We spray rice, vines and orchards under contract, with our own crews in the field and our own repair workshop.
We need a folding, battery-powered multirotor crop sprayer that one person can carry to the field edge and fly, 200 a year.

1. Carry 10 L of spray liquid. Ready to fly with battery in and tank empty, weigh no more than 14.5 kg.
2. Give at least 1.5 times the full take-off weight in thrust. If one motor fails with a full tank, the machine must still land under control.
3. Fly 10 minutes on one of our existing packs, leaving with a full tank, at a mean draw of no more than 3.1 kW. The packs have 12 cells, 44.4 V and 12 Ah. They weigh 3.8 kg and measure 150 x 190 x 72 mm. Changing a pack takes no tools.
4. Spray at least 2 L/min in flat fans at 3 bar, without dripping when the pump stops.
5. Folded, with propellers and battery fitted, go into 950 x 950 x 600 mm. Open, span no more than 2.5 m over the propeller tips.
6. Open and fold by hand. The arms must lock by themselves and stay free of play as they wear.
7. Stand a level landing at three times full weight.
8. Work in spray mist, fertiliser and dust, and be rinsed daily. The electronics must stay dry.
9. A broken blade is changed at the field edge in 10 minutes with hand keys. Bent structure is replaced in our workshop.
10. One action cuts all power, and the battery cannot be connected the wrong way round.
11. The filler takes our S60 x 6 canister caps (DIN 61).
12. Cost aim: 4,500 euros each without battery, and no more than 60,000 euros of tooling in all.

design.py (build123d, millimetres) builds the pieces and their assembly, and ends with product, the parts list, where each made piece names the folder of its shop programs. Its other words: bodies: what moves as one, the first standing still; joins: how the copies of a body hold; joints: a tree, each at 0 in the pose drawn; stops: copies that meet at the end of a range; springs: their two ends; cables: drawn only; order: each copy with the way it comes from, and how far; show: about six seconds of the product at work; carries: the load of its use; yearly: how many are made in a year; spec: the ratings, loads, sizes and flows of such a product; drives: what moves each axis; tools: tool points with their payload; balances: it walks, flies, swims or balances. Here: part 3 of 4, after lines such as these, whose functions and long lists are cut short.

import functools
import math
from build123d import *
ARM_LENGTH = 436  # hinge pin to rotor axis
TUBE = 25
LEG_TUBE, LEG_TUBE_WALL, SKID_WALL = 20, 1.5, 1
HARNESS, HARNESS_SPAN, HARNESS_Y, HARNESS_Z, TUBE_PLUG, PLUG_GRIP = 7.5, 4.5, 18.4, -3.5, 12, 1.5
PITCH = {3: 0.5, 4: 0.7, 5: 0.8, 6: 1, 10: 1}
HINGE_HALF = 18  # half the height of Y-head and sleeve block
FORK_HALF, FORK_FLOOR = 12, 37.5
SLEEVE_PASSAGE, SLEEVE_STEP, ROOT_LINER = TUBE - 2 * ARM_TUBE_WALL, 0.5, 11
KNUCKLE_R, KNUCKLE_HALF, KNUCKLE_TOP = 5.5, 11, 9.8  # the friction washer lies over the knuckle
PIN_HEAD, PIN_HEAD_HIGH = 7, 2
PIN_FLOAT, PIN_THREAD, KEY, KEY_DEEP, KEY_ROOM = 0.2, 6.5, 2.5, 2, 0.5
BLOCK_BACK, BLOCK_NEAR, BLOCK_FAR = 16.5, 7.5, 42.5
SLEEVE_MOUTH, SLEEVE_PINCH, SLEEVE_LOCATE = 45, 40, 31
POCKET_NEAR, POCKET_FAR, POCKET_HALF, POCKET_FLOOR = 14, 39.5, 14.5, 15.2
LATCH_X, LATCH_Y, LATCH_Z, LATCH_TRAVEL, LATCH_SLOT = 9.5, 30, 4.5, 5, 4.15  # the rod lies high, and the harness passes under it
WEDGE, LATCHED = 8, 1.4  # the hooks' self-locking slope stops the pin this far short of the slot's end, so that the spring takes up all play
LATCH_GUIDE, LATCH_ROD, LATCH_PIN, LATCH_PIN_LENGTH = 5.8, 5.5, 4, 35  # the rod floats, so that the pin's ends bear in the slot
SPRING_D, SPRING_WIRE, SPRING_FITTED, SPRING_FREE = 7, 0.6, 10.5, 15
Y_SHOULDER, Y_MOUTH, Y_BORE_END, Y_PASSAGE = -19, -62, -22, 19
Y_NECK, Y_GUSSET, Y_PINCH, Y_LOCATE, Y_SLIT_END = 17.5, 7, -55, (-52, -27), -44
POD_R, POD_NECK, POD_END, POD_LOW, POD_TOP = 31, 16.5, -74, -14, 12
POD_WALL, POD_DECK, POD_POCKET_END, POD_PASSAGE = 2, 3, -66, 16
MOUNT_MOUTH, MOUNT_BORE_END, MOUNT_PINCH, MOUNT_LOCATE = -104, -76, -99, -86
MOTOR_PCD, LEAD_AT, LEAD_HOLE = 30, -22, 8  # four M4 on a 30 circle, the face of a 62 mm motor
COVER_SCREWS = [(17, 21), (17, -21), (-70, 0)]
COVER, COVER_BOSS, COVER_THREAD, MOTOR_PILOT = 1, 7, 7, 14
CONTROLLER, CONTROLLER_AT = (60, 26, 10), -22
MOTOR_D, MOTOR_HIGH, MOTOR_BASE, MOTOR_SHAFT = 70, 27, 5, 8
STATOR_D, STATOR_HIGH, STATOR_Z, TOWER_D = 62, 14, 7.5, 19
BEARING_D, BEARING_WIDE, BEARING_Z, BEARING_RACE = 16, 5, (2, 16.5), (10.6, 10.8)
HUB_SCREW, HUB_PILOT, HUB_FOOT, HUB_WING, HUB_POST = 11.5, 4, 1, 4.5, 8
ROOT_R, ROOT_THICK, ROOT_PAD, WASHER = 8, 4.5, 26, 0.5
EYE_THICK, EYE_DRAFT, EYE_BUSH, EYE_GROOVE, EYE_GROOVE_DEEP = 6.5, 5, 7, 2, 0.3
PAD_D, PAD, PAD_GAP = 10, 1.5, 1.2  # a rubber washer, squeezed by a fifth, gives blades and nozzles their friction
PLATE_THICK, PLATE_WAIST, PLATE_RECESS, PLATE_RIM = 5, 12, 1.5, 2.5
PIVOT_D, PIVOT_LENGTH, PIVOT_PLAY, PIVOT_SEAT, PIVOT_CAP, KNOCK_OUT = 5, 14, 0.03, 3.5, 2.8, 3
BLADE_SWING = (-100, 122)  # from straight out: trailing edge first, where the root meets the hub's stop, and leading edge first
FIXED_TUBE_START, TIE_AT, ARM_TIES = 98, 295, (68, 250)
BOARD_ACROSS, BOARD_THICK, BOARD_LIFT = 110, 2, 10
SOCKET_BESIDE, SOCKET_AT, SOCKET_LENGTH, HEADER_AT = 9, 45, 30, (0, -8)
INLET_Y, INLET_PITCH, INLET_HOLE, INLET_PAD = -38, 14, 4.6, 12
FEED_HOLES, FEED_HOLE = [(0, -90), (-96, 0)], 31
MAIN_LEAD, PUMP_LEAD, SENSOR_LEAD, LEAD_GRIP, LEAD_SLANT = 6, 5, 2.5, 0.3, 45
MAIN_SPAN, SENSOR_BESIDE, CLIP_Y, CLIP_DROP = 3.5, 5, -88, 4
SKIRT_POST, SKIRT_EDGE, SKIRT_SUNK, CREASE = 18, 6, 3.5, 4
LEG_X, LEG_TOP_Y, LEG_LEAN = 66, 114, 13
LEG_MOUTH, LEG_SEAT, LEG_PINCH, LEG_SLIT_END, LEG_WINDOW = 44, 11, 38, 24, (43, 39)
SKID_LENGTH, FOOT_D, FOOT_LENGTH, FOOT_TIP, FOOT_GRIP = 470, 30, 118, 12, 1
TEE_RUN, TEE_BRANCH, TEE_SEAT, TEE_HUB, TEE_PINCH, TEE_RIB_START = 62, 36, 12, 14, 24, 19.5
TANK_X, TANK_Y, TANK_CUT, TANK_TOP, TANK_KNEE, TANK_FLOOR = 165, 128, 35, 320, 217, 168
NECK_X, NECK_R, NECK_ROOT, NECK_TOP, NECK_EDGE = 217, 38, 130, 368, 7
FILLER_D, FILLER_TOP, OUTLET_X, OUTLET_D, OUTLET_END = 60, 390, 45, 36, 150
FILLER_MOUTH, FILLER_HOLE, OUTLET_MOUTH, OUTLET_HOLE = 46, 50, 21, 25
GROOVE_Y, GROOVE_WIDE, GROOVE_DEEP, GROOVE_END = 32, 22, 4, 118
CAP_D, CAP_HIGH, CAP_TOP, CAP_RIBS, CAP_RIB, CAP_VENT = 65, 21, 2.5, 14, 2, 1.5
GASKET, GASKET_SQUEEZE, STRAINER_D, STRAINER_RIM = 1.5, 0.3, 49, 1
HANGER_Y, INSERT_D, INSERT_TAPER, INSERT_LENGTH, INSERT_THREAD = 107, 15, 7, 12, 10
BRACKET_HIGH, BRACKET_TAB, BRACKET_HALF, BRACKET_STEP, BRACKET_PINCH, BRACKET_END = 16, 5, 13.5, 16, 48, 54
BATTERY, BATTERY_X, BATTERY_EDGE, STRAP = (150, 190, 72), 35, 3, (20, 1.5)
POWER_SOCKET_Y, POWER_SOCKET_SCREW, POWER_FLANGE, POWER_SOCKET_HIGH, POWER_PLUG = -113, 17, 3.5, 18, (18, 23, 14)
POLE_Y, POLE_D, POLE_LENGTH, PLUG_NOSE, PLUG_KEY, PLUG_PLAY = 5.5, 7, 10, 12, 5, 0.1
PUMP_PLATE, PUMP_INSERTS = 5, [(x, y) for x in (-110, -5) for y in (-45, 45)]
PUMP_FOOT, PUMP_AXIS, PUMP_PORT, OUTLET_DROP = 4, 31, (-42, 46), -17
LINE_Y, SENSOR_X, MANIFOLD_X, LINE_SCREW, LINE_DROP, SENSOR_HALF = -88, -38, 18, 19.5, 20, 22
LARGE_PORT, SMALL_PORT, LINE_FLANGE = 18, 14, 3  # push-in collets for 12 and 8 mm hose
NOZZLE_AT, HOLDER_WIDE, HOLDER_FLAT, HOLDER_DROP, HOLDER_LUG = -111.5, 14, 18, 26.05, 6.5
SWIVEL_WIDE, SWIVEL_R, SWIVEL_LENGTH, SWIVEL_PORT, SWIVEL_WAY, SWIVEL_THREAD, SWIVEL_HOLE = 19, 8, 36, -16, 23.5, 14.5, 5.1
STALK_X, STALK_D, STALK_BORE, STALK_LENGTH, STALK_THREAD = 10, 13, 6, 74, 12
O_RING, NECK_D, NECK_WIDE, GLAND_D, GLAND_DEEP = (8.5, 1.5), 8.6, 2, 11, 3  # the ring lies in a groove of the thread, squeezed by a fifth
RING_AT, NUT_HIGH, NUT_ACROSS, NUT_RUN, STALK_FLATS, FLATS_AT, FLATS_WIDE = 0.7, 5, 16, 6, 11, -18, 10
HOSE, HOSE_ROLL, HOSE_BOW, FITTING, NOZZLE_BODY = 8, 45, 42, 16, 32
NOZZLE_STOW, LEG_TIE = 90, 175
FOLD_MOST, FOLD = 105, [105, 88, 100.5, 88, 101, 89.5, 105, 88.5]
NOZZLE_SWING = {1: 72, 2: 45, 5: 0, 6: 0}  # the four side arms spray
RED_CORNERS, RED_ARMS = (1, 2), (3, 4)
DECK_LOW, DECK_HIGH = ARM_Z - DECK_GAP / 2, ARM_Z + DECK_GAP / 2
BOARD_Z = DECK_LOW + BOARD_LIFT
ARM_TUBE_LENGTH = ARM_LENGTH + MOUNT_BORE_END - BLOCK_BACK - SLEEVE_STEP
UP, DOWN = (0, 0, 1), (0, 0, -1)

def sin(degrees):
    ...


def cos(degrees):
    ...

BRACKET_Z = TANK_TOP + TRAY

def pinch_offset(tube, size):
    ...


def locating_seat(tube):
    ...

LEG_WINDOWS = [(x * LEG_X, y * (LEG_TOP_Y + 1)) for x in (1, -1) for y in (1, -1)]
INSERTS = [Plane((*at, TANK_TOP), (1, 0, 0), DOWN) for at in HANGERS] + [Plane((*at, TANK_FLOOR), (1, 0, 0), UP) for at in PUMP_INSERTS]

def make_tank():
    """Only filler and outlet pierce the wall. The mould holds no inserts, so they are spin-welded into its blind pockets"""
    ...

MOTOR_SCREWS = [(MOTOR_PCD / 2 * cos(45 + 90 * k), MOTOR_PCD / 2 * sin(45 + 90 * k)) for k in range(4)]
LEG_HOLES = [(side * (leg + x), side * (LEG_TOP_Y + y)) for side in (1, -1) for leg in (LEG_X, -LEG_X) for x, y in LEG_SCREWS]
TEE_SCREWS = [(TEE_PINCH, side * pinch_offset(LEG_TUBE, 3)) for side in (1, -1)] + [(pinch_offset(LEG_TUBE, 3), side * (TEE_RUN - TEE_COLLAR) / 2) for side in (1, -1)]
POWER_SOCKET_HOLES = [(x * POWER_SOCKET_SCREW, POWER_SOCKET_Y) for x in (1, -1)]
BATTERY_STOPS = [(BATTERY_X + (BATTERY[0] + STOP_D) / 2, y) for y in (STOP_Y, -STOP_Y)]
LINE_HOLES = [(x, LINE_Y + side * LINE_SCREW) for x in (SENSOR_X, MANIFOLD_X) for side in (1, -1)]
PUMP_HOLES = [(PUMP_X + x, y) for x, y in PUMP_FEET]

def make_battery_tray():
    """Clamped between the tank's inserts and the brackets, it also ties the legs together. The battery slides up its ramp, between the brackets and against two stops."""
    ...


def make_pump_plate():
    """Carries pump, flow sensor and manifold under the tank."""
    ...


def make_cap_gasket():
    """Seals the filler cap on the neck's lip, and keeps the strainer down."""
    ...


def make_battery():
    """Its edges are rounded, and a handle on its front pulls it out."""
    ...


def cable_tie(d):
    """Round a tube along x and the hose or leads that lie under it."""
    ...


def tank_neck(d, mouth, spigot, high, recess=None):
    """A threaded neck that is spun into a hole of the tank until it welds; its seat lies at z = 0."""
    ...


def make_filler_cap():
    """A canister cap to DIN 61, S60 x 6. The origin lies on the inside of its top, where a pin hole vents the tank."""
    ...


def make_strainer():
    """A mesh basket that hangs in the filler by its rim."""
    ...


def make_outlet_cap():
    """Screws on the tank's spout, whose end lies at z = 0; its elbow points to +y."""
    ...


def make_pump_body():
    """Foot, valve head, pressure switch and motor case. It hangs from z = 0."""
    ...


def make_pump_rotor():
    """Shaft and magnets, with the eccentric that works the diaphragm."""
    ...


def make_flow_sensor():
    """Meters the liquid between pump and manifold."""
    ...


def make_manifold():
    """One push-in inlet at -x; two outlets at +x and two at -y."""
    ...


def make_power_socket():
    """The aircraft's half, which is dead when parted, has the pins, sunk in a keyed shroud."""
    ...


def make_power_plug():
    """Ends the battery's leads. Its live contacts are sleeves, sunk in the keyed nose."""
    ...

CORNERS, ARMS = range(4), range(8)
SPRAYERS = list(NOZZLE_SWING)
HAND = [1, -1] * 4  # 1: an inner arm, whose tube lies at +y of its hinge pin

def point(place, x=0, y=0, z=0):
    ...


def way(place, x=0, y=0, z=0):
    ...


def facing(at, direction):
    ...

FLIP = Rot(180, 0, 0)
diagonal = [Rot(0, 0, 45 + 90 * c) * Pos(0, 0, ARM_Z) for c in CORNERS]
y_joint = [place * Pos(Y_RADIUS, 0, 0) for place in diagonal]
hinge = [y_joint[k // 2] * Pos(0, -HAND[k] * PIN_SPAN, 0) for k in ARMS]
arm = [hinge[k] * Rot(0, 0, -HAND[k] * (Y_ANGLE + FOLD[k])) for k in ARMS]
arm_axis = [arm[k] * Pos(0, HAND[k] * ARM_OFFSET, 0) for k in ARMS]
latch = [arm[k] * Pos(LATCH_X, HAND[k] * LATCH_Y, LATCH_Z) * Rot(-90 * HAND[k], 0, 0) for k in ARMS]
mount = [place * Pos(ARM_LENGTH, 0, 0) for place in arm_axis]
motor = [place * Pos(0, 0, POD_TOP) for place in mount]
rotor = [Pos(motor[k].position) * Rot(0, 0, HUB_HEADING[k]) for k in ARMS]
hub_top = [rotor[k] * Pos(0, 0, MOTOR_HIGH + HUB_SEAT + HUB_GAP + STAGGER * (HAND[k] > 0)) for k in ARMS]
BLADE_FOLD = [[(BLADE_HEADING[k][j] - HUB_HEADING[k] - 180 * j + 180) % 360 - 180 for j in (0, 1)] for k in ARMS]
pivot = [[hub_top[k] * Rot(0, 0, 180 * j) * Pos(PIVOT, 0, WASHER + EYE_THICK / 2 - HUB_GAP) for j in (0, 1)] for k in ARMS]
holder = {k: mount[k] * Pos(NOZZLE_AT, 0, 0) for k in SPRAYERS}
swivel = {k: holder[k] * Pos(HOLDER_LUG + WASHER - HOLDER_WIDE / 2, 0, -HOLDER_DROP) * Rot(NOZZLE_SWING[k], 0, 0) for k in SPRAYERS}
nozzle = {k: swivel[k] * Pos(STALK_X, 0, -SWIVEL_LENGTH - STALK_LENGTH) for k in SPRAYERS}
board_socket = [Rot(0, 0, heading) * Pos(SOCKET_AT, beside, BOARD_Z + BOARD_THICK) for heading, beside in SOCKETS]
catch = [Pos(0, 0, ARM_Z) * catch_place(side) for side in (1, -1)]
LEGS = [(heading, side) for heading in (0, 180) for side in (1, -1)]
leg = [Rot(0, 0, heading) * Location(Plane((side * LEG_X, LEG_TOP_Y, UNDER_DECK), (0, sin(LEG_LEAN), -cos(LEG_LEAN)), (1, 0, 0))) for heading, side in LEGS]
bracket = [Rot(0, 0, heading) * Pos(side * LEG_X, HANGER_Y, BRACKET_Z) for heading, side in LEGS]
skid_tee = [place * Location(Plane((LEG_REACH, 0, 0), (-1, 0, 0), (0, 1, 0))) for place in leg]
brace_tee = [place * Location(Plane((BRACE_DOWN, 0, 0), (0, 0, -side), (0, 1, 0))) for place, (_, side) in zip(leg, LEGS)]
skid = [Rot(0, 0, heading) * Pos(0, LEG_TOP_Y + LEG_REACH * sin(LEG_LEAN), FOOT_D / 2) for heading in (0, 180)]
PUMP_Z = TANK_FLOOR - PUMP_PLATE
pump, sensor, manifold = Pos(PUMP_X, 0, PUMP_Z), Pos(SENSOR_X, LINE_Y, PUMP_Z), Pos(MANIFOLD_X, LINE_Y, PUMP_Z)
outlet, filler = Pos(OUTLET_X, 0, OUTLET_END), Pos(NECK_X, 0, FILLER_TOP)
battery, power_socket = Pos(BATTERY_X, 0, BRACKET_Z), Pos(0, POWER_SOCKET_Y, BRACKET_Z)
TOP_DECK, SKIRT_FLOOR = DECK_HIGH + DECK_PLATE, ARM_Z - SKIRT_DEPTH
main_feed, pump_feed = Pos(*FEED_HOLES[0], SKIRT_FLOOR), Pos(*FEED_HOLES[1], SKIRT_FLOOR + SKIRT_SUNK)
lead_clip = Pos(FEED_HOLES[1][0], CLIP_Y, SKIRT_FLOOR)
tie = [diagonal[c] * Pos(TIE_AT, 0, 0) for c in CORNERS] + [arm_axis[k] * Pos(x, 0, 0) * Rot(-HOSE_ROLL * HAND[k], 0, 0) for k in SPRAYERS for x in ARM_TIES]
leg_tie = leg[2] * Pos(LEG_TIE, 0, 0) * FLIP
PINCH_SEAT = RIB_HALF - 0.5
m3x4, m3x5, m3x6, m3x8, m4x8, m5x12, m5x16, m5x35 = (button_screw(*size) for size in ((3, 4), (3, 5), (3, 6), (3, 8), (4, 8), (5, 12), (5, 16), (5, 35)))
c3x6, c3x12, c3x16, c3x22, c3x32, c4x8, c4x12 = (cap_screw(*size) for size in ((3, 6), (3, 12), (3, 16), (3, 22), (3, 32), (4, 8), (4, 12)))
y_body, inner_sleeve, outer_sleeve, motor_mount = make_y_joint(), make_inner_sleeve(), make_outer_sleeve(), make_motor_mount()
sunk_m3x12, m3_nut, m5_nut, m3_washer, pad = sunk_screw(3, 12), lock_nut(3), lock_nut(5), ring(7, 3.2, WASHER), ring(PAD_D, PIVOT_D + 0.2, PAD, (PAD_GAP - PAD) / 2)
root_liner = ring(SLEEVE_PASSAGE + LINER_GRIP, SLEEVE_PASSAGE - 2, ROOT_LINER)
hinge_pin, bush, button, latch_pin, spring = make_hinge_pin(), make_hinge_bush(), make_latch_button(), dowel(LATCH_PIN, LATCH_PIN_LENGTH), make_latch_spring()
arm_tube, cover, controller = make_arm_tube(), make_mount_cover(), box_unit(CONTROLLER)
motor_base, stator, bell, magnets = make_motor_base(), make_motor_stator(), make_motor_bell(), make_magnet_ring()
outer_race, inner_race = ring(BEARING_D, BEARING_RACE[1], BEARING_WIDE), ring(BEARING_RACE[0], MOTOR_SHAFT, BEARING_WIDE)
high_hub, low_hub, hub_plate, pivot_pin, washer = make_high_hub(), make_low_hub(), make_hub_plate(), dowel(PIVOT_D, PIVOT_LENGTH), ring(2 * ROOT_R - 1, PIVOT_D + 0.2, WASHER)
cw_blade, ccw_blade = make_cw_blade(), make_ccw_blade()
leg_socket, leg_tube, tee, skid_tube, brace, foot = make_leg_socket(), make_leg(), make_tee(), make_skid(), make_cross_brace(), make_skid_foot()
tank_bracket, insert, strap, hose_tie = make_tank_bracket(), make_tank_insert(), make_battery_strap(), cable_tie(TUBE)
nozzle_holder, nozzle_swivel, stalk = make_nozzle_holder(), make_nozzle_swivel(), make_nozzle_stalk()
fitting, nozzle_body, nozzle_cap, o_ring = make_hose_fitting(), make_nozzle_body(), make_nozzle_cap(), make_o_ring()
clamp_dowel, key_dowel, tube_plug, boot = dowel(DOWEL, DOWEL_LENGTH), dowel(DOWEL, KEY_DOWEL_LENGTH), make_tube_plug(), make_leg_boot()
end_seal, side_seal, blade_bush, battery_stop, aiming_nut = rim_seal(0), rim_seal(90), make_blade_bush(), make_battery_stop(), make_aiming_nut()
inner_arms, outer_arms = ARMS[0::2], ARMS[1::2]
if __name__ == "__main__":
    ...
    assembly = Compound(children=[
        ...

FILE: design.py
        *[place * Pos(x, 0, locating_seat(TUBE)) * m3x5 for place in y_joint for x in Y_LOCATE],  # Y locating screw
        *[place * Pos(0, 0, HINGE_HALF - PIN_HEAD_HIGH) * hinge_pin for place in hinge],  # Hinge pin
        *[place * Pos(0, 0, -HINGE_HALF - PIN_FLOAT) * FLIP * m3_washer for place in hinge],  # Hinge washer
        *[place * Pos(0, 0, -HINGE_HALF - PIN_FLOAT - WASHER) * FLIP * m3x6 for place in hinge],  # Hinge screw
        *[arm[k] * inner_sleeve for k in inner_arms if k in RED_ARMS],  # Inner sleeve red
        *[arm[k] * inner_sleeve for k in inner_arms if k not in RED_ARMS],  # Inner sleeve black
        *[arm[k] * outer_sleeve for k in outer_arms if k in RED_ARMS],  # Outer sleeve red
        *[arm[k] * outer_sleeve for k in outer_arms if k not in RED_ARMS],  # Outer sleeve black
        *[place * seat * bush for place in arm for seat in (Pos(0, 0, KNUCKLE_TOP), FLIP * Pos(0, 0, KNUCKLE_HALF))],  # Hinge bush
        *[place * Pos(0, 0, FORK_HALF - PAD_GAP) * pad for place in arm],  # Fold washer
        *[place * button for place in latch],  # Latch button
        *[place * Pos(0, 0, BLOCK_FAR - LATCH_Y) * spring for place in latch],  # Latch spring
        *[Pos(place.position) * Pos(0, 0, -LATCH_Z - LATCH_PIN_LENGTH / 2) * latch_pin for place in latch],  # Latch pin
        *[place * Pos(BLOCK_BACK + SLEEVE_STEP, 0, 0) * arm_tube for place in arm_axis],  # Arm tube
        *[place * facing((POCKET_FLOOR, 0, 0), (1, 0, 0)) * root_liner for place in arm_axis],  # Root cable bush
        *[arm_axis[k] * Pos(x, -side * pinch_offset(TUBE, 3), PINCH_SEAT) * c3x12 for k in ARMS for x, side in ((SLEEVE_PINCH, HAND[k]), (ARM_LENGTH + MOUNT_PINCH, 1))],  # Arm pinch screw
        *[place * Pos(x, 0, locating_seat(TUBE)) * m3x4 for place in arm_axis for x in (SLEEVE_LOCATE, ARM_LENGTH + MOUNT_LOCATE)],  # Arm locating screw
        *[mount[k] * motor_mount for k in ARMS if k in RED_ARMS],  # Motor mount red
        *[mount[k] * motor_mount for k in ARMS if k not in RED_ARMS],  # Motor mount black
        *[place * Pos(0, 0, POD_LOW - COVER) * cover for place in mount],  # Mount cover
        *[place * Pos(*at, POD_LOW - COVER) * FLIP * m3x6 for place in mount for at in COVER_SCREWS],  # Cover screw
        *[place * Pos(CONTROLLER_AT, 0, POD_LOW) * controller for place in mount],  # Speed controller
        *[place * Pos(*at, POD_TOP - POD_DECK) * FLIP * c4x8 for place in mount for at in MOTOR_SCREWS],  # Motor screw
        *[place * motor_base for place in motor],  # Motor base
        *[place * stator for place in motor],  # Motor stator
        *[place * Pos(0, 0, z) * outer_race for place in motor for z in BEARING_Z],  # Motor bearing outer ring
        *[place * Pos(0, 0, z) * inner_race for place in rotor for z in BEARING_Z],  # Motor bearing inner ring
        *[place * bell for place in rotor],  # Motor bell
        *[place * magnets for place in rotor],  # Motor magnets
        *[rotor[k] * Pos(0, 0, MOTOR_HIGH) * high_hub for k in inner_arms],  # High hub
        *[rotor[k] * Pos(0, 0, MOTOR_HIGH) * low_hub for k in outer_arms],  # Low hub
        *[place * hub_plate for place in hub_top],  # Hub plate
        *[hub_top[k] * Pos(x, 0, PLATE_THICK - PLATE_RECESS) * c3x32 for k in inner_arms for x in (HUB_SCREW, -HUB_SCREW)],  # Long hub screw
        *[hub_top[k] * Pos(x, 0, PLATE_THICK - PLATE_RECESS) * c3x22 for k in outer_arms for x in (HUB_SCREW, -HUB_SCREW)],  # Short hub screw
        *[place * Pos(0, 0, -EYE_THICK / 2 - WASHER - PIVOT_SEAT) * pivot_pin for pair in pivot for place in pair],  # Pivot pin
        *[place * Pos(0, 0, -EYE_THICK / 2 - WASHER) * washer for pair in pivot for place in pair],  # Thrust washer
        *[place * Pos(0, 0, EYE_THICK / 2) * pad for pair in pivot for place in pair],  # Friction washer
        *[pivot[k][j] * Rot(0, 0, BLADE_FOLD[k][j]) * cw_blade for k in inner_arms for j in (0, 1)],  # CW blade

        *[pivot[k][j] * Rot(0, 0, BLADE_FOLD[k][j]) * ccw_blade for k in outer_arms for j in (0, 1)],  # CCW blade
        *[place * blade_bush for pair in pivot for place in pair],  # Blade bush
        *[place * leg_socket for place in leg],  # Leg socket
        *[Pos(*at, DECK_LOW) * m3x8 for at in LEG_HOLES],  # Leg socket screw
        *[Rot(0, 0, heading) * Pos(side * LEG_X, LEG_WINDOWS[0][1], SKIRT_FLOOR) * boot for heading, side in LEGS],  # Leg boot
        *[place * Pos(LEG_PINCH, -pinch_offset(LEG_TUBE, 3), PINCH_SEAT) * c3x12 for place in leg],  # Leg pinch screw
        *[place * Pos(LEG_SEAT, 0, 0) * leg_tube for place in leg],  # Leg
        *[place * tee for place in brace_tee + skid_tee],  # Tee
        *[place * Pos(*at, PINCH_SEAT) * c3x12 for place in brace_tee + skid_tee for at in TEE_SCREWS],  # Tee screw
        *[place * Pos(TEE_SEAT, 0, 0) * brace for place in brace_tee[0::2]],  # Cross brace
        *[place * Pos(-SKID_LENGTH / 2, 0, 0) * skid_tube for place in skid],  # Skid
        *[place * facing((end * (SKID_LENGTH / 2 + FOOT_TIP - FOOT_LENGTH), 0, 0), (end, 0, 0)) * foot for place in skid for end in (1, -1)],  # Skid foot
        Pos(0, 0, 0) * make_tank(),  # Tank-1
        *[Location(place) * insert for place in INSERTS],  # Tank insert
        *[place * tank_bracket for place in bracket],  # Tank bracket
        *[place * Pos(0, 0, BRACKET_TAB) * m5x16 for place in bracket],  # Tank screw
        *[place * facing((PINCH_SEAT, BRACKET_PINCH, BRACKET_HIGH / 2), (1, 0, 0)) * c3x12 for place in bracket],  # Bracket pinch screw
        Pos(NECK_X, 0, NECK_TOP) * tank_neck(FILLER_D, FILLER_MOUTH, FILLER_HOLE, FILLER_TOP - NECK_TOP, (STRAINER_D + 0.5, STRAINER_RIM)),  # Filler neck-1
        Pos(OUTLET_X, 0, TANK_FLOOR) * FLIP * tank_neck(OUTLET_D, OUTLET_MOUTH, OUTLET_HOLE, TANK_FLOOR - OUTLET_END),  # Outlet neck-1
        filler * Pos(0, 0, -STRAINER_RIM) * make_strainer(),  # Strainer-1
        filler * make_cap_gasket(),  # Cap gasket-1
        filler * Pos(0, 0, GASKET - GASKET_SQUEEZE) * make_filler_cap(),  # Filler cap-1
        outlet * make_outlet_cap(),  # Outlet cap-1
        Pos(0, 0, TANK_TOP) * make_battery_tray(),  # Battery tray-1
        *[Pos(*at, BRACKET_Z) * battery_stop for at in BATTERY_STOPS],  # Battery stop
        *[Pos(*at, TANK_TOP + 0.04) * FLIP * sunk_m3x12 for at in BATTERY_STOPS],  # Stop screw
        battery * make_battery(),  # Battery-1
        *[battery * Pos(0, y, 0) * strap for y in (GROOVE_Y, -GROOVE_Y)],  # Battery strap
        power_socket * make_power_socket(),  # Power socket-1
        power_socket * Pos(0, 0, POWER_SOCKET_HIGH) * make_power_plug(),  # Power plug-1
        *[Pos(*at, TANK_TOP + 0.04) * FLIP * sunk_m3x12 for at in POWER_SOCKET_HOLES],  # Socket screw
        *[Pos(*at, BRACKET_Z + POWER_FLANGE) * m3_nut for at in POWER_SOCKET_HOLES],  # Socket nut
        *[Pos(*at, PUMP_Z - LINE_FLANGE) * FLIP * c3x6 for at in LINE_HOLES],  # Fitting screw
        Pos(0, 0, PUMP_Z) * make_pump_plate(),  # Pump plate-1
        *[Pos(*at, PUMP_Z) * FLIP * m5x12 for at in PUMP_INSERTS],  # Pump plate screw
        pump * make_pump_body(),  # Pump body-1
        pump * Pos(0, 0, -PUMP_AXIS) * make_pump_rotor(),  # Pump rotor-1
        *[Pos(*at, PUMP_Z - PUMP_FOOT) * FLIP * c4x8 for at in PUMP_HOLES],  # Pump screw
        sensor * make_flow_sensor(),  # Flow sensor-1
        manifold * make_manifold(),  # Manifold-1
        *[holder[k] * nozzle_holder for k in SPRAYERS],  # Nozzle holder
        *[holder[k] * Pos(0, -pinch_offset(TUBE, 3), PINCH_SEAT) * c3x12 for k in SPRAYERS],  # Holder screw
        *[swivel[k] * nozzle_swivel for k in SPRAYERS],  # Nozzle swivel
        *[swivel[k] * facing((0, 0, 0), (-1, 0, 0)) * washer for k in SPRAYERS],  # Thrust washer
        *[swivel[k] * facing((-WASHER - HOLDER_LUG, 0, 0), (-1, 0, 0)) * pad for k in SPRAYERS],  # Friction washer
        *[swivel[k] * facing((-WASHER - HOLDER_LUG - PAD_GAP, 0, 0), (-1, 0, 0)) * m5x35 for k in SPRAYERS],  # Swivel bolt
        *[swivel[k] * facing((SWIVEL_WIDE, 0, 0), (1, 0, 0)) * m5_nut for k in SPRAYERS],  # Swivel nut
        *[swivel[k] * facing((0, 0, SWIVEL_PORT), (-1, 0, 0)) * fitting for k in SPRAYERS],  # Hose fitting
        *[swivel[k] * Pos(STALK_X, 0, -SWIVEL_LENGTH) * stalk for k in SPRAYERS],  # Nozzle stalk
        *[swivel[k] * Pos(STALK_X, 0, -SWIVEL_LENGTH - NUT_HIGH) * aiming_nut for k in SPRAYERS],  # Aiming nut
        *[nozzle[k] * Pos(0, 0, z) * o_ring for k in SPRAYERS for z in (STALK_LENGTH + RING_AT + NECK_WIDE / 2, -NECK_WIDE / 2)],  # Stalk seal
        *[nozzle[k] * nozzle_body for k in SPRAYERS],  # Nozzle body
        *[nozzle[k] * Pos(0, 0, -NOZZLE_BODY) * nozzle_cap for k in SPRAYERS],  # Nozzle cap
        *[place * hose_tie for place in tie],  # Cable tie
        leg_tie * cable_tie(LEG_TUBE),  # Leg tie-1
    ])


# ---- The product
def copy(name, i=0):
    return f"{name}-{i + 1}"


def copies(name, count, first=0):
    return [copy(name, first + i) for i in range(count)]


def own(name, k, count):
    """The copies of a piece that belong to the k-th of several like assemblies."""
    return copies(name, count, k * count)


def coloured(name, k, among, reds):
    alike = [i for i in among if (i in reds) == (k in reds)]
    return copy(f"{name} {'red' if k in reds else 'black'}", alike.index(k))


Y_JOINT = [coloured("Y joint", c, CORNERS, RED_CORNERS) for c in CORNERS]
SLEEVE = [coloured("Outer sleeve" if k % 2 else "Inner sleeve", k, ARMS[k % 2::2], RED_ARMS) for k in ARMS]
MOUNT = [coloured("Motor mount", k, ARMS, RED_ARMS) for k in ARMS]
HUB = [copy("Low hub" if k % 2 else "High hub", k // 2) for k in ARMS]
HUB_SCREWS = [own("Short hub screw" if k % 2 else "Long hub screw", k // 2, 2) for k in ARMS]
BLADES = [own("CCW blade" if k % 2 else "CW blade", k // 2, 2) for k in ARMS]
STATOR = [[copy("Motor base", k), copy("Motor stator", k), *own("Motor bearing outer ring", k, 2)] for k in ARMS]
BELL = [[copy("Motor bell", k), copy("Motor magnets", k), *own("Motor bearing inner ring", k, 2)] for k in ARMS]
ARM_TIE = {k: copies("Cable tie", 2, 4 + 2 * i) for i, k in enumerate(SPRAYERS)}
FEEDS, RIM_SEALS = ["Main grommet-1", "Pump grommet-1"], copies("End seal", 2) + copies("Side seal", 2)
OPEN = [HAND[k] * FOLD[k] for k in ARMS]
NEIGHBOUR = [(k - 1) % 8 if HAND[k] > 0 else (k + 1) % 8 for k in ARMS]  # the arm that folds along the same side

RED, BLACK, DARK, CARBON, STEEL = "#c8321e anodised aluminium", "#18181a anodised aluminium", "#26272a anodised aluminium", "#26272a plastic", "stainless steel"
LAMINATE, ALLOY, STRONG_ALLOY = "phenolic laminate", "aluminium 6061-T6", "aluminium 7075-T6"
FIBRE = "carbon fibre"  # a glass ply outside and resin on the cut edges keep it off the aluminium
MOTOR = "brushless outrunner motor 6215, 130 rpm/V, 44.4 V 900 W, with two ball bearings 688"
PUMP = "diaphragm pump with brushless motor 44.4 V 60 W, 3.5 L/min, driver, pressure switch and 12 mm push-in ports"
NOZZLE = "anti-drip nozzle with flat-fan tip 110-015"


def made(folder, material, finish, **more):
    return {"folder": folder, "material": material, "finish": finish, **more}


def bought(name, material, finish, grams, **more):
    return {"bought": name, "material": material, "finish": finish, "grams": grams, **more}


def screw(name, finish=STEEL):
    return {"bought": name, "finish": finish}


def thread(male, d, start, end, pitch=None):
    return {"male": male, "d": d, "pitch": pitch or PITCH[d], "from": list(start), "to": list(end)}


pieces = {
    "Lower plate": made("lower_plate", STRONG_ALLOY, DARK),
    "Upper plate": made("upper_plate", STRONG_ALLOY, DARK),
    "Tube clamp": made("tube_clamp", ALLOY, BLACK),
    "Spacer": made("spacer", ALLOY, BLACK),
    "Skirt": made("skirt", "ASA", "#e01f2a plastic"),
    "Lid": made("lid", "ASA", "#e01f2a plastic"),
    "Lid tongue": made("lid_tongue", "aluminium 5052-H32", "aluminium"),
    "Power board": made("power_board", "FR4", "black plastic"),
    "Fixed tube": made("fixed_tube", FIBRE, CARBON),
    "Arm tube": made("arm_tube", FIBRE, CARBON),
    "Leg": made("leg", FIBRE, CARBON),
    "Skid": made("skid", FIBRE, CARBON),
    "Cross brace": made("cross_brace", FIBRE, CARBON),
    **{f"{name} {colour}": made(folder, material, finish) for colour, finish in (("red", RED), ("black", BLACK))
       for name, folder, material in (("Y joint", "y_joint", STRONG_ALLOY), ("Inner sleeve", "inner_sleeve", STRONG_ALLOY), ("Outer sleeve", "outer_sleeve", STRONG_ALLOY), ("Motor mount", "motor_mount", ALLOY))},
    "Hinge pin": made("hinge_pin", "alloy steel 42CrMo4", "#404044 nickel"),
    "Hinge bush": made("hinge_bush", "phosphor bronze", "bronze"),
    "Latch button": made("latch_button", "stainless steel 303", STEEL),
    "Latch spring": made("latch_spring", "stainless spring steel 301", STEEL),
    "Mount cover": made("mount_cover", "aluminium 5052-H32", BLACK),
    "High hub": made("high_hub", ALLOY, BLACK),
    "Low hub": made("low_hub", ALLOY, BLACK),
    "Hub plate": made("hub_plate", ALLOY, "#3a3a3d anodised aluminium"),
    "CW blade": made("cw_blade", "PA6-GF30", "#3d3e40 plastic"),
    "CCW blade": made("ccw_blade", "PA6-GF30", "#3d3e40 plastic"),
    "Blade bush": made("blade_bush", "phosphor bronze", "bronze"),
    "Leg boot": made("leg_boot", "foam", "black foam"),
    "Battery stop": made("battery_stop", "acetal (POM)", "black plastic"),
    "Leg socket": made("leg_socket", ALLOY, BLACK),
    "Tee": made("tee", ALLOY, BLACK),
    "Skid foot": made("skid_foot", "foam", "black foam"),
    "Tank": made("tank", "HDPE", "#e9ebea plastic"),
    "Tank bracket": made("tank_bracket", ALLOY, BLACK),
    "Cap gasket": made("cap_gasket", "rubber EPDM", "black rubber"),
    "Battery tray": made("battery_tray", LAMINATE, CARBON),
    "Pump plate": made("pump_plate", "aluminium 5052-H32", BLACK),
    "Nozzle holder": made("nozzle_holder", ALLOY, BLACK),
    "Nozzle swivel": made("nozzle_swivel", ALLOY, BLACK, threads=[thread(False, 10, (STALK_X, 0, GLAND_DEEP - SWIVEL_LENGTH), (STALK_X, 0, SWIVEL_THREAD - SWIVEL_LENGTH))]),
    "Nozzle stalk": made("nozzle_stalk", ALLOY, BLACK, threads=[thread(True, 10, (0, 0, -NUT_RUN), (0, 0, STALK_THREAD)), thread(True, 10, (0, 0, -STALK_LENGTH - NECK_WIDE), (0, 0, -STALK_LENGTH - STALK_THREAD))]),
    "Clamp screw": screw("ISO4762 M3x16"),
    **{name: screw("ISO7380 M3x8") for name in ("Plate screw", "Skirt screw", "Leg socket screw")},
    **{name: screw("ISO7380 M3x6") for name in ("Board screw", "Cover screw", "Hinge screw")},
    **{name: screw("ISO4762 M3x12") for name in ("Arm pinch screw", "Leg pinch screw", "Tee screw", "Bracket pinch screw", "Holder screw")},
    **{name: screw("ISO4762 M4x8") for name in ("Motor screw", "Pump screw")},
    "Lid screw": screw("ISO7380 M4x8", "brass"),
    "Y pinch screw": screw("ISO4762 M4x12"),
    "Y locating screw": screw("ISO7380 M3x5", "blackened steel"),
    "Arm locating screw": screw("ISO7380 M3x4"),
    "Long hub screw": screw("ISO4762 M3x32"),
    "Short hub screw": screw("ISO4762 M3x22"),
    "Tank screw": screw("ISO7380 M5x16"),
    "Pump plate screw": screw("ISO7380 M5x12"),
    "Fitting screw": screw("ISO4762 M3x6"),
    **{name: screw("ISO10642 M3x12") for name in ("Socket screw", "Stop screw")},
    "Socket nut": screw("ISO10511 M3"),
    "Clinch nut": screw("CLINCH M4"),
    "Swivel bolt": screw("ISO7380 M5x35"),
    "Swivel nut": screw("ISO7040 M5"),
    "Hinge washer": screw("ISO7089 M3"),
    "Aiming nut": screw("ISO4035 M10x1"),
    "Pivot pin": screw("ISO2338 5x14"),
    "Clamp dowel": screw("ISO2338 5x10"),
    "Tube dowel": bought("pull dowel 5 x 12 to DIN 7979, stainless", STEEL, STEEL, 1.6),  # its tapped hole is left out
    "Latch pin": bought("hardened dowel pin 4 x 35 to ISO 8734, martensitic stainless", "stainless steel 420", STEEL, 3.4),
    "Stalk seal": {"bought": "ORING 8.5x1.5", "material": "rubber FKM", "finish": "black rubber"},
    "Skirt post": bought("hexagon spacer M3 x 18, male and female", "aluminium", "aluminium", 1, threads=[thread(False, 3, (0, 0, 0), (0, 0, 7)), thread(True, 3, (0, 0, SKIRT_POST), (0, 0, SKIRT_POST + 8))]),
    "Board standoff": bought("hexagon spacer M3 x 10, tapped through", "aluminium", "aluminium", 0.6, threads=[thread(False, 3, (0, 0, 0), (0, 0, BOARD_LIFT))]),
    "Board socket": bought("connector XT60I pair, right-angle, 30 A with signal pin", "PA6", "#e8b818 plastic", 7),  # the plug, which belongs to the harness, is drawn in one with its socket
    "Outlet fuse": bought("blade fuse 25 A, 58 V DC, in surface-mount holder", "PA6", "white plastic", 2),
    "Damping pad": bought("self-adhesive damping foam pad 72 x 46 x 3", "foam", "grey foam", 3),
    "Flight controller": bought("agricultural flight controller 5 V 3 W with gyroscopes, accelerometers and barometer", "aluminium", "#202226 paint", 85),
    "Power module": bought("power module, 12 cells to 5 V 5 A, with battery voltage sensing", "aluminium", "#202226 paint", 40),
    "Receiver": bought("2.4 GHz radio receiver and data link, 5 V 1 W", "ABS", "black plastic", 18),
    "Satellite antenna": bought("GNSS antenna with compass, 5 V 0.5 W", "ABS", "black plastic", 35),
    "Grommet": bought("rubber grommet 25 x 31 x 36", "rubber EPDM", "black rubber", 3),
    **{name: bought("blind rubber grommet 31 x 36, pierced for two leads", "rubber EPDM", "black rubber", 4) for name in ("Main grommet", "Pump grommet")},
    **{name: bought("extruded EPDM T-seal 10 x 3, cut to length", "rubber EPDM", "black rubber", 4) for name in ("End seal", "Side seal")},
    "Tube plug": bought("slit sealing insert 21, for two cables of 7.5", "rubber EPDM", "black rubber", 4),
    "Lead clip": bought("self-adhesive cable clip", "PA6", "black plastic", 0.5),
    "Antenna stand": bought("self-adhesive GNSS antenna stand 30 x 8", "ABS", "black plastic", 4),
    "Y cable bush": bought("rubber sleeve grommet 19 x 22", "rubber EPDM", "black rubber", 2),
    "Mount cable bush": bought("rubber sleeve grommet 16 x 10", "rubber EPDM", "black rubber", 1),
    "Root cable bush": bought("rubber sleeve 23 x 21 x 11", "rubber EPDM", "black rubber", 1),
    "Speed controller": bought("potted brushless speed controller, 12 cells 44.4 V 40 A, with potted leads, soft start of 0.5 s and current limit set to 20 A", "aluminium", "#2a2c30 paint", 45),
    "Motor base": bought(MOTOR, "aluminium", "#8e1420 paint", 36, threads=[thread(False, 4, (*at, 0), (*at, MOTOR_BASE)) for at in MOTOR_SCREWS]),
    "Motor stator": bought(MOTOR, "copper", "copper", 155),
    "Motor bearing outer ring": bought(MOTOR, "steel", "steel", 2.6),
    "Motor bearing inner ring": bought(MOTOR, "steel", "steel", 1.4),
    "Motor bell": bought(MOTOR, "aluminium", "#232325 paint", 52, threads=[thread(False, 3, (x, 0, MOTOR_HIGH), (x, 0, MOTOR_HIGH - 5)) for x in (HUB_SCREW, -HUB_SCREW)]),
    "Motor magnets": bought(MOTOR, "steel", "steel", 49),
    "Friction washer": bought("rubber washer 5.2 x 10 x 1.5, 70 Shore A", "rubber EPDM", "black rubber", 0.1),
    "Fold washer": bought("rubber washer 5.2 x 10 x 1.5, 90 Shore A", "rubber NBR", "black rubber", 0.1),  # squeezed by a fifth, it holds a folded arm with about 1 N m
    "Thrust washer": bought("nylon shim washer 5.2 x 15 x 0.5", "PA6", "#303030 plastic", 0.1),
    "Tank insert": bought("blind spin-weld insert 15 x 12 with moulded-in stainless nut M5", "HDPE", "#e9ebea plastic", 4, threads=[thread(False, 5, (0, 0, 0), (0, 0, INSERT_THREAD))]),
    "Filler neck": bought("spin-weld filler neck S60 x 6", "HDPE", "#e9ebea plastic", 18, threads=[thread(True, FILLER_D, (0, 0, 2), (0, 0, FILLER_TOP - NECK_TOP), 6)]),
    "Outlet neck": bought("spin-weld neck M36 x 2", "HDPE", "#e9ebea plastic", 11, threads=[thread(True, OUTLET_D, (0, 0, 2), (0, 0, TANK_FLOOR - OUTLET_END), 2)]),
    "Filler cap": bought("vented canister cap DIN 61, S60 x 6", "PP", "#eeeeea plastic", 16, threads=[thread(False, FILLER_D, (0, 0, CAP_TOP - CAP_HIGH), (0, 0, -1), 6)]),
    "Sealing washer": bought("rubber washer 4 x 8 x 1", "rubber EPDM", "black rubber", 0.1),
    "Skirt washer": bought("rubber washer 3 x 7 x 1", "rubber EPDM", "black rubber", 0.1),
    "Strainer": bought("filler strainer basket 45 x 30, 50 mesh", "PP", "white plastic", 8),
    "Outlet cap": bought("tank outlet cap M36 x 2 with seal, suction filter and 12 mm push-in elbow", "PP", "black plastic", 25, threads=[thread(False, OUTLET_D, (0, 0, 13), (0, 0, 0), 2)]),
    "Battery": bought("lithium polymer battery, 12 cells 44.4 V 12 Ah 20C, with 200 A fuse, protection circuit and thermistor", "ABS", "#1c1d20 plastic", 3800),
    "Battery strap": bought("hook-and-loop battery strap 20 mm", "fabric", "black fabric", 12),
    "Power socket": bought("keyed anti-spark panel socket, two shrouded 7 mm pins, 110 A, 180 A for a minute", "PA6", "black plastic", 24),
    "Power plug": bought("keyed anti-spark plug, two recessed 7 mm sleeves, 110 A, 180 A for a minute", "PA6", "black plastic", 18),
    "Pump body": bought(PUMP, "PA6-GF30", "black plastic", 290),
    "Pump rotor": bought(PUMP, "steel", "steel", 70),
    "Flow sensor": bought("turbine flow sensor 0.3 to 6 L/min, 5 V, with 12 mm push-in ports", "acetal (POM)", "white plastic", 25),
    "Manifold": bought("push-in manifold, 12 mm to 4 x 8 mm", "acetal (POM)", "#1c2a66 plastic", 28),
    "Hose fitting": bought("push-in fitting M6 for 8 mm hose, with seal", "acetal (POM)", "#2a3cb0 plastic", 5, threads=[thread(True, 6, (0, 0, 0), (0, 0, -5))]),
    "Nozzle body": bought(NOZZLE, "PP", "black plastic", 14, threads=[thread(False, 10, (0, 0, -GLAND_DEEP), (0, 0, -STALK_THREAD - 1))]),
    "Nozzle cap": bought(NOZZLE, "acetal (POM)", "#12925c plastic", 5),
    **{name: bought("cable tie 3 x 150", "PA6", "black plastic", 0.4) for name in ("Cable tie", "Leg tie")},  # drawn without their heads
}


def opened(*arms):
    """The joints' values with these arms open and latched."""
    return {name: value for k in arms for name, value in ((f"latch {k + 1}", LATCHED), (f"fold {k + 1}", OPEN[k]))}


bodies = {"frame": ["Lower plate-1"], "pump rotor": ["Pump rotor-1"]}
joints = [{"name": "pump", "type": "hinge", "on": "frame", "moves": "pump rotor", "at": point(pump, z=-PUMP_AXIS), "axis": [1, 0, 0]}]
drives = [{"joint": "pump", "by": ["Pump body-1", "Pump rotor-1"], "rated": 0.15, "peak": 0.3, "speed": 18000}]
joins, stops, springs = [], [], []
for k in ARMS:
    n = k + 1
    bodies[f"arm {n}"] = [SLEEVE[k], MOUNT[k], *STATOR[k], *ARM_TIE.get(k, []), *[copy(name, k) for name in ("Arm tube", "Mount cover", "Mount cable bush", "Root cable bush", "Speed controller", "Latch spring", "Fold washer")],
                          *[c for name, count in (("Hinge bush", 2), ("Arm pinch screw", 2), ("Arm locating screw", 2), ("Cover screw", 3), ("Motor screw", 4)) for c in own(name, k, count)]]
    bodies[f"latch {n}"] = [copy("Latch button", k), copy("Latch pin", k)]
    bodies[f"rotor {n}"] = [*BELL[k], HUB[k], copy("Hub plate", k), *HUB_SCREWS[k], *own("Pivot pin", k, 2), *own("Thrust washer", k, 2), *own("Friction washer", k, 2)]
    outer, inner = (k, NEIGHBOUR[k]) if k % 2 else (NEIGHBOUR[k], k)
    clear = {f"latch {n}": LATCH_TRAVEL, **opened(NEIGHBOUR[k])}  # the last degrees of the fold need the side to themselves; the folded end has no stop
    joints.append({"name": f"fold {n}", "type": "hinge", "on": "frame", "moves": f"arm {n}", "at": point(hinge[k]), "axis": UP, "range": sorted([OPEN[k] - HAND[k] * FOLD_MOST, OPEN[k]]), "after": clear,
                   "holds_by": [copy("Fold washer", k), Y_JOINT[k // 2]]})
    joints.append({"name": f"latch {n}", "type": "slide", "on": f"arm {n}", "moves": f"latch {n}", "at": point(latch[k]), "axis": way(latch[k], z=-1), "range": [0, LATCH_TRAVEL]})
    joints.append({"name": f"rotor {n}", "type": "hinge", "on": f"arm {n}", "moves": f"rotor {n}", "at": point(rotor[k]), "axis": UP})
    stops.append({"joint": f"fold {n}", "at": OPEN[k], "between": [SLEEVE[k], Y_JOINT[k // 2]]})
    stops += [{"joint": f"latch {n}", "at": at, "between": [copy("Latch pin", k), SLEEVE[k]]} for at in (0, LATCH_TRAVEL)]
    springs.append({"copy": copy("Latch spring", k), "from": [f"arm {n}", point(latch[k], z=BLOCK_FAR - LATCH_Y)], "to": [f"latch {n}", point(latch[k], z=BLOCK_FAR - LATCH_Y + SPRING_FITTED)]})
    drives.append({"joint": f"rotor {n}", "by": [copy("Motor stator", k), copy("Motor bell", k)], "rated": 0.9, "peak": 1.45, "speed": 28500})  # 12 and 20 A in the windings; the peak gives 54 N at 4750 rpm and takes 41 V
    for j, letter in enumerate("ab"):
        name = f"blade {n}{letter}"
        bodies[name] = [BLADES[k][j], copy("Blade bush", 2 * k + j)]
        ends = sorted(-HAND[k] * end - BLADE_FOLD[k][j] for end in BLADE_SWING)
        spread = {**opened(outer, inner), f"blade {n}{'ba'[j]}": -BLADE_FOLD[k][1 - j]}
        joints.append({"name": name, "type": "hinge", "on": f"rotor {n}", "moves": name, "at": point(pivot[k][j]), "axis": UP, "range": ends, "after": spread,
                       "holds_by": [copy("Friction washer", 2 * k + j), BLADES[k][j]]})
        stops.append({"joint": name, "at": -HAND[k] * BLADE_SWING[0] - BLADE_FOLD[k][j], "between": [BLADES[k][j], HUB[k]]})
        joins.append([BLADES[k][j], copy("Blade bush", 2 * k + j), "overmould"])
    joins += [[c, SLEEVE[k], "glue"] for c in own("Hinge bush", k, 2)]
    joins += [[copy("Latch pin", k), copy("Latch button", k), "glue"], [copy("Speed controller", k), copy("Mount cover", k), "glue"], [copy("Mount cable bush", k), MOUNT[k], "press"]]
    joins.append([copy("Root cable bush", k), copy("Arm tube", k), "press"])
    joins += [[copy("Arm tube", k), c, "clamp"] for c in (SLEEVE[k], MOUNT[k])] + [[c, copy("Arm tube", k), "tie"] for c in ARM_TIE.get(k, [])]
for i, k in enumerate(SPRAYERS):
    name, washers, ends = f"nozzle {k + 1}", [copy(kind, 16 + i) for kind in ("Friction washer", "Thrust washer")], [-NOZZLE_SWING[k], NOZZLE_STOW - NOZZLE_SWING[k]]
    bodies[f"arm {k + 1}"] += [copy("Nozzle holder", i), copy("Holder screw", i)]
    bodies[name] = [*[copy(piece, i) for piece in ("Nozzle swivel", "Swivel bolt", "Swivel nut", "Hose fitting", "Nozzle stalk", "Aiming nut", "Nozzle body", "Nozzle cap")], *washers, *own("Stalk seal", i, 2)]
    joints.append({"name": name, "type": "hinge", "on": f"arm {k + 1}", "moves": name, "at": point(swivel[k]), "axis": way(swivel[k], x=1), "range": ends,
                   "after": opened(*sorted((k, NEIGHBOUR[k]), key=lambda n: HAND[n])), "holds_by": [washers[0], copy("Nozzle holder", i)]})
    stops += [{"joint": name, "at": at, "between": [copy("Nozzle swivel", i), copy("Nozzle holder", i)]} for at in ends]
    joins.append([copy("Arm tube", k), copy("Nozzle holder", i), "clamp"])
for c in CORNERS:
    joins += [[copy("Fixed tube", c), other, "clamp"] for other in (*own("Tube clamp", c, 2), Y_JOINT[c])] + [[copy("Cable tie", c), copy("Fixed tube", c), "tie"], [copy("Y cable bush", c), Y_JOINT[c], "press"]]
    joins += [[copy("Leg", c), other, "clamp"] for other in (copy("Leg socket", c), copy("Tank bracket", c), copy("Tee", c), copy("Tee", 4 + c))]
    joins += [[copy("Cross brace", c // 2), copy("Tee", c), "clamp"], [copy("Skid", c // 2), copy("Tee", 4 + c), "clamp"], [copy("Skid foot", c), copy("Skid", c // 2), "press"]]
    joins += [[copy("Tube dowel", c), copy("Tube clamp", 2 * c), "press"], [copy("Clamp dowel", 8 + c), copy("Tube clamp", 2 * c + 1), "press"]]
    joins += [[copy("Tube plug", c), copy("Fixed tube", c), "press"], [copy("Leg boot", c), "Skirt-1", "glue"]]
joins += [[copy("Clamp dowel", i), copy("Tube clamp", i), "press"] for i in range(8)]
joins += [[copy(name), "Tank-1", "weld"] for name in ("Filler neck", "Outlet neck")]
joins += [[c, "Tank-1", "weld"] for c in copies("Tank insert", 8)] + [[c, "Power board-1", "solder"] for c in copies("Board socket", 10) + copies("Outlet fuse", 8)]
joins += [[c, "Skirt-1", "snap"] for c in FEEDS] + [[c, "Skirt-1", "glue"] for c in (*RIM_SEALS, "Lead clip-1")]
joins += [[c, "Lid-1", "glue"] for c in copies("Lid tongue", 2)] + [[copy("Clinch nut", i), copy("Lid tongue", i), "press"] for i in (0, 1)]
joins += [[copy(name), "Upper plate-1", "glue"] for name in ("Damping pad", "Power module", "Receiver", "Antenna stand")]
joins += [["Flight controller-1", "Damping pad-1", "glue"], ["Satellite antenna-1", "Antenna stand-1", "glue"]]
joins += [[c, "Battery-1", "tie"] for c in copies("Battery strap", 2)] + [["Leg tie-1", "Leg-3", "tie"]]
joins.append(["Power plug-1", "Power socket-1", "press"])  # its sprung poles hold it, and a hand pulls it out


def put(names, direction=None, travel=30):
    names = [names] if isinstance(names, str) else list(names)
    return {"put": names, "from": list(direction), "travel": travel} if direction else {"put": names}


def group(name, steps):
    return {"group": name, "steps": steps}


def arm_steps(k):
    """One arm, built on the bench from the motor inward."""
    inward = way(arm[k], x=-1)
    steps = [put(MOUNT[k]), put(STATOR[k] + BELL[k], UP), put(own("Motor screw", k, 4), DOWN),
             group(f"cover {k + 1}", [put(copy("Mount cover", k)), put(copy("Speed controller", k), UP)]), put(f"@cover {k + 1}", DOWN), put(own("Cover screw", k, 3), DOWN),
             put(copy("Mount cable bush", k), inward, 45), put(copy("Arm tube", k), inward, 40), put([copy("Arm locating screw", 2 * k + 1), copy("Arm pinch screw", 2 * k + 1)], UP)]
    if k in SPRAYERS:
        steps += [put(copy("Nozzle holder", SPRAYERS.index(k)), inward, ARM_TUBE_LENGTH), put(copy("Holder screw", SPRAYERS.index(k)), UP)]
    root = [put(SLEEVE[k]), put(copy("Hinge bush", 2 * k), UP), put(copy("Hinge bush", 2 * k + 1), DOWN), put(copy("Latch spring", k), way(latch[k], z=1)),
            put(copy("Latch button", k), way(latch[k], z=1), 50), put(copy("Latch pin", k), UP, 40)]
    return steps + [put(copy("Root cable bush", k), inward), group(f"root {k + 1}", root), put(f"@root {k + 1}", inward, 40), put([copy("Arm locating screw", 2 * k), copy("Arm pinch screw", 2 * k)], UP)]


def nozzle_steps(i, k):
    inward, down = way(arm[k], x=-1), way(swivel[k], z=-1)
    stalk = [put(copy("Nozzle stalk", i)), put(copy("Aiming nut", i), way(swivel[k], z=1)), put(copy("Stalk seal", 2 * i), way(swivel[k], z=1)), put(copy("Stalk seal", 2 * i + 1), down), put([copy("Nozzle body", i), copy("Nozzle cap", i)], down)]
    lance = [put(copy("Nozzle swivel", i)), put(copy("Hose fitting", i), inward), group(f"stalk {i + 1}", stalk), put(f"@stalk {i + 1}", down)]
    return [group(f"lance {i + 1}", lance), put(copy("Thrust washer", 16 + i), DOWN), put(f"@lance {i + 1}", DOWN, 60), put(copy("Friction washer", 16 + i), inward, 10),
            put(copy("Swivel bolt", i), inward, 40), put(copy("Swivel nut", i), way(arm[k], x=1), 12)]


def rotor_steps(k):
    blades = [group(name, [put(bush), put(name, UP)]) for name, bush in zip(BLADES[k], own("Blade bush", k, 2))]  # each is moulded over its bush
    return [put(HUB[k], UP), put(own("Pivot pin", k, 2), UP), put(own("Thrust washer", k, 2), UP), *blades, put([f"@{name}" for name in BLADES[k]], UP, 40), put(own("Friction washer", k, 2), UP),
            put(copy("Hub plate", k), UP), put(HUB_SCREWS[k], UP, 40)]


# Every screw that ends in a metal thread is set with medium thread locker.
# The M3 pinch screws of the sockets and of the tees' branches take 1.1 N m, those of the tees' collars 0.5 N m.
order = [put("Lower plate-1"), put(copies("Spacer", 4) + copies("Board standoff", 4), UP)]
for i in range(8):
    order += [group(f"clamp {i + 1}", [put(copy("Tube clamp", i)), put(copy("Clamp dowel", i), DOWN)]), put(f"@clamp {i + 1}", UP)]
order += [put(copies("Clamp dowel", 4, 8), UP), put(copies("Plate screw", 16) + copies("Board screw", 4) + copies("Skirt post", 4), DOWN),
          group("board", [put("Power board-1"), put(copies("Board socket", 10) + copies("Outlet fuse", 8), UP)]), put("@board", UP, 50), put(copies("Board screw", 4, 4), UP),
          group("skirt", [put("Skirt-1"), put([*FEEDS, "Lead clip-1"], DOWN), put(RIM_SEALS, UP)]), put("@skirt", DOWN, 60), put(copies("Skirt washer", 4), DOWN), put(copies("Skirt screw", 4), DOWN)]
order += [put(copy(name, c), way(leg[c], x=1), 40) for c in CORNERS for name in ("Leg socket", "Leg boot")] + [put(copies("Leg socket screw", 16), UP), put(copies("Grommet", 4), UP, 50)]
for c in CORNERS:
    branch = [put(Y_JOINT[c]), put(copy("Y cable bush", c), way(diagonal[c], x=-1), 70), put(copy("Fixed tube", c), way(diagonal[c], x=-1), 50), put([copy("Y pinch screw", c), *own("Y locating screw", c, 2)], UP)]
    order += [group(f"branch {c + 1}", branch), put(f"@branch {c + 1}", way(diagonal[c], x=1), 100), put(copy("Tube plug", c), way(diagonal[c], x=-1), TUBE_PLUG + 2)]
# The clamp screws stay slack until the upper plate is down on its dowels, and are then tightened through its key holes.
order += [put(copies("Tube dowel", 4), UP), put(copies("Clamp screw", 8), UP)]
for k in (*ARMS[0::2], *ARMS[1::2]):
    aside = [round(25 * v, 3) for v in way(hinge[k], y=-HAND[k])]
    order += [group(f"arm {k + 1}", arm_steps(k)), {"put": [f"@arm {k + 1}"], "path": [aside, [0, 0, 100]]}, put(copy("Fold washer", k), way(hinge[k], y=-HAND[k]), 20),
              put(copy("Hinge pin", k), UP, 45), put(copy("Hinge washer", k), DOWN), put(copy("Hinge screw", k), DOWN)]
order += [put("Upper plate-1", UP, 40), put(copies("Plate screw", 20, 16), UP),
          put([copy(name) for name in ("Damping pad", "Power module", "Receiver", "Antenna stand")], UP), put(["Flight controller-1", "Satellite antenna-1"], UP)]
# The tank screws stay a turn slack until the legs are in, so that each bracket lines up with its leg.
order += [group("tank", [put("Tank-1"), put(copies("Tank insert", 4), UP), put(copies("Tank insert", 4, 4), DOWN), put("Filler neck-1", UP), put("Outlet neck-1", DOWN), put("Outlet cap-1", DOWN), put("Pump plate-1", DOWN),
                         put(copies("Pump plate screw", 4), DOWN), put(["Pump body-1", "Pump rotor-1"], DOWN), put(["Flow sensor-1", "Manifold-1"], DOWN),
                         put(copies("Pump screw", 4) + copies("Fitting screw", 4), DOWN),
                         group("tray", [put("Battery tray-1"), put(["Power socket-1", *copies("Battery stop", 2)], UP), put(copies("Socket screw", 2) + copies("Stop screw", 2), DOWN), put(copies("Socket nut", 2), UP)]),
                         put("@tray", UP, 50), put(copies("Tank bracket", 4), UP), put(copies("Tank screw", 4), UP)]), put("@tank", DOWN, 100)]
order += [put(copy("Leg", c), way(leg[c], x=1), 160) for c in CORNERS]
order += [{"put": own("Leg pinch screw", side, 2) + own("Bracket pinch screw", side, 2), "path": [[30 * out, 0, 0], [0, 80 * out, 0]]} for side, out in enumerate((1, -1))]
for side in (0, 1):
    first, along, outward = 2 * side, way(leg[2 * side], x=1), way(leg[2 * side], y=1)
    ends = [way(leg[first], z=end) for end in (1, -1)]
    order += [group(f"brace {side + 1}", [put(copy("Cross brace", side)), *[put(copy("Tee", first + i), ends[i]) for i in (0, 1)]]), put(f"@brace {side + 1}", along, 200),
              group(f"skid {side + 1}", [put(copy("Skid", side)), *[put(copy(name, start + first + i), ends[i], 200) for name, start in (("Tee", 4), ("Skid foot", 0)) for i in (0, 1)]]),
              put(f"@skid {side + 1}", along, 40), put(own("Tee screw", side, 8) + own("Tee screw", 2 + side, 8), outward)]
order += [step for i, k in enumerate(SPRAYERS) for step in nozzle_steps(i, k)]

order += [{"put": [*copies("Cable tie", 12), "Leg tie-1"], "in_place": "tied"}, put("Strainer-1", UP, 40), put("Cap gasket-1", UP), put("Filler cap-1", UP)]
order += [step for k in (*ARMS[1::2], *ARMS[0::2]) for step in rotor_steps(k)]
order += [group("lid", [put("Lid-1"), *[step for i, side in enumerate((1, -1)) for step in (put(copy("Lid tongue", i), (-side, 0, 0)), put(copy("Clinch nut", i), way(catch[i], z=-1)))]]),
          put("@lid", UP, 70), *[put(copy(name, i), way(catch[i], z=1)) for i in (0, 1) for name in ("Sealing washer", "Lid screw")],
          {"put": ["Battery-1"], "path": [[0, 0, 1], [-300, 0, 0]]}, {"put": copies("Battery strap", 2), "in_place": "wound"}, put("Power plug-1", UP, 14)]


def on(body, place, at, direction):
    return [body, point(place, *at), way(place, *direction)]


def cable(d, finish, through):
    return {"d": d, "finish": finish, "through": through}


def fixed(d, finish, *path):
    return cable(d, finish, [on("frame", Pos(0, 0, 0), at, direction) for at, direction in path])


X, Y, WEST, SOUTH = (1, 0, 0), (0, 1, 0), (-1, 0, 0), (0, -1, 0)
BOARD_TOP, LINE_Z = BOARD_Z + BOARD_THICK, PUMP_Z - LINE_DROP
PLUG_END, PLUG_TOP = SOCKET_AT + SOCKET_LENGTH - 2, BRACKET_Z + POWER_SOCKET_HIGH + POWER_PLUG[2]
cables = []
# Arm harness: the speed controller's own potted leads, two of 14 AWG and the signal lead in one sleeve. It is drawn in from the motor's end and soldered to its keyed plug.
# It passes under the latch rod and inside the latch pin; the 40 mm that folding takes lie slack in the tubes. Then the three phases.
for k in ARMS:
    side, body, c = -HAND[k], f"arm {k + 1}", k // 2
    plug = [on("frame", diagonal[c], (x, side * HARNESS_SPAN, 0), X) for x in (FIXED_TUBE_START - 2, FIXED_TUBE_START + TUBE_PLUG)]
    liner = [on("frame", y_joint[c], (x, side * (HARNESS + 0.4) / 2, 0), X) for x in (Y_BORE_END - 1, -3)]
    cables.append(cable(HARNESS, "black rubber", [
        on("frame", board_socket[k], (SOCKET_LENGTH - 2, 0, 4), X), *plug, *liner, on("frame", y_joint[c], (12, side * 16, HARNESS_Z), (cos(80), side * sin(80), 0)),
        on(body, arm[k], (LATCH_X, HAND[k] * HARNESS_Y, HARNESS_Z), X), on(body, arm_axis[k], (SLEEVE_MOUTH + 20, 0, -3), X),
        on(body, mount[k], (MOUNT_BORE_END, 0, 0), (1, 0, -0.25)), on(body, mount[k], (CONTROLLER_AT - CONTROLLER[0] / 2, 0, POD_LOW + 7), (1, 0, -0.3))]))
    cables.append(cable(5, "black rubber", [on(body, mount[k], (LEAD_AT, 0, POD_LOW + CONTROLLER[2]), UP), on(body, motor[k], (LEAD_AT, 0, STATOR_Z), UP)]))
for side, finish in ((1, "red rubber"), (-1, "black rubber")):  # 8 AWG from the battery's front to its plug, and from the socket to the board, side by side so that their fields cancel
    x, y, high = side * MAIN_SPAN, POWER_SOCKET_Y + side * POLE_Y, PLUG_TOP + 20
    front = BATTERY_X - BATTERY[0] / 2
    cables.append(fixed(MAIN_LEAD, finish, ((front, -64 - side * POLE_Y, high), WEST), ((front - 24.5 + side * POLE_Y, -88.5, high), SOUTH), ((front, y, high), X), ((-20, y, high), X), ((0, y, PLUG_TOP), DOWN)))
    cables.append(fixed(MAIN_LEAD, finish, ((11, y, BRACKET_Z + 13), X), ((31, y, BRACKET_Z + 36), UP), ((x + 14, POWER_SOCKET_Y + 7 + side * 3, BRACKET_Z + 68), (-0.85, 0.65, 1)),
                        (point(main_feed, x, 0, -2), UP), (point(main_feed, x, 0, 30), UP), ((x, -64, DECK_HIGH - 6), Y), ((side * INLET_PITCH / 2, INLET_Y, BOARD_TOP), DOWN)))
FEED_X, DOWN_THE_LEG, SLANTED = FEED_HOLES[1][0], way(leg_tie, x=1), (0, -sin(LEAD_SLANT), -cos(LEAD_SLANT))
UNDER_SKIRT = {x: [(point(pump_feed, x), SLANTED), *[(point(lead_clip, x, y, -CLIP_DROP), SOUTH) for y in (-CLIP_Y - 20, 0)]] for x in (0, SENSOR_BESIDE)}
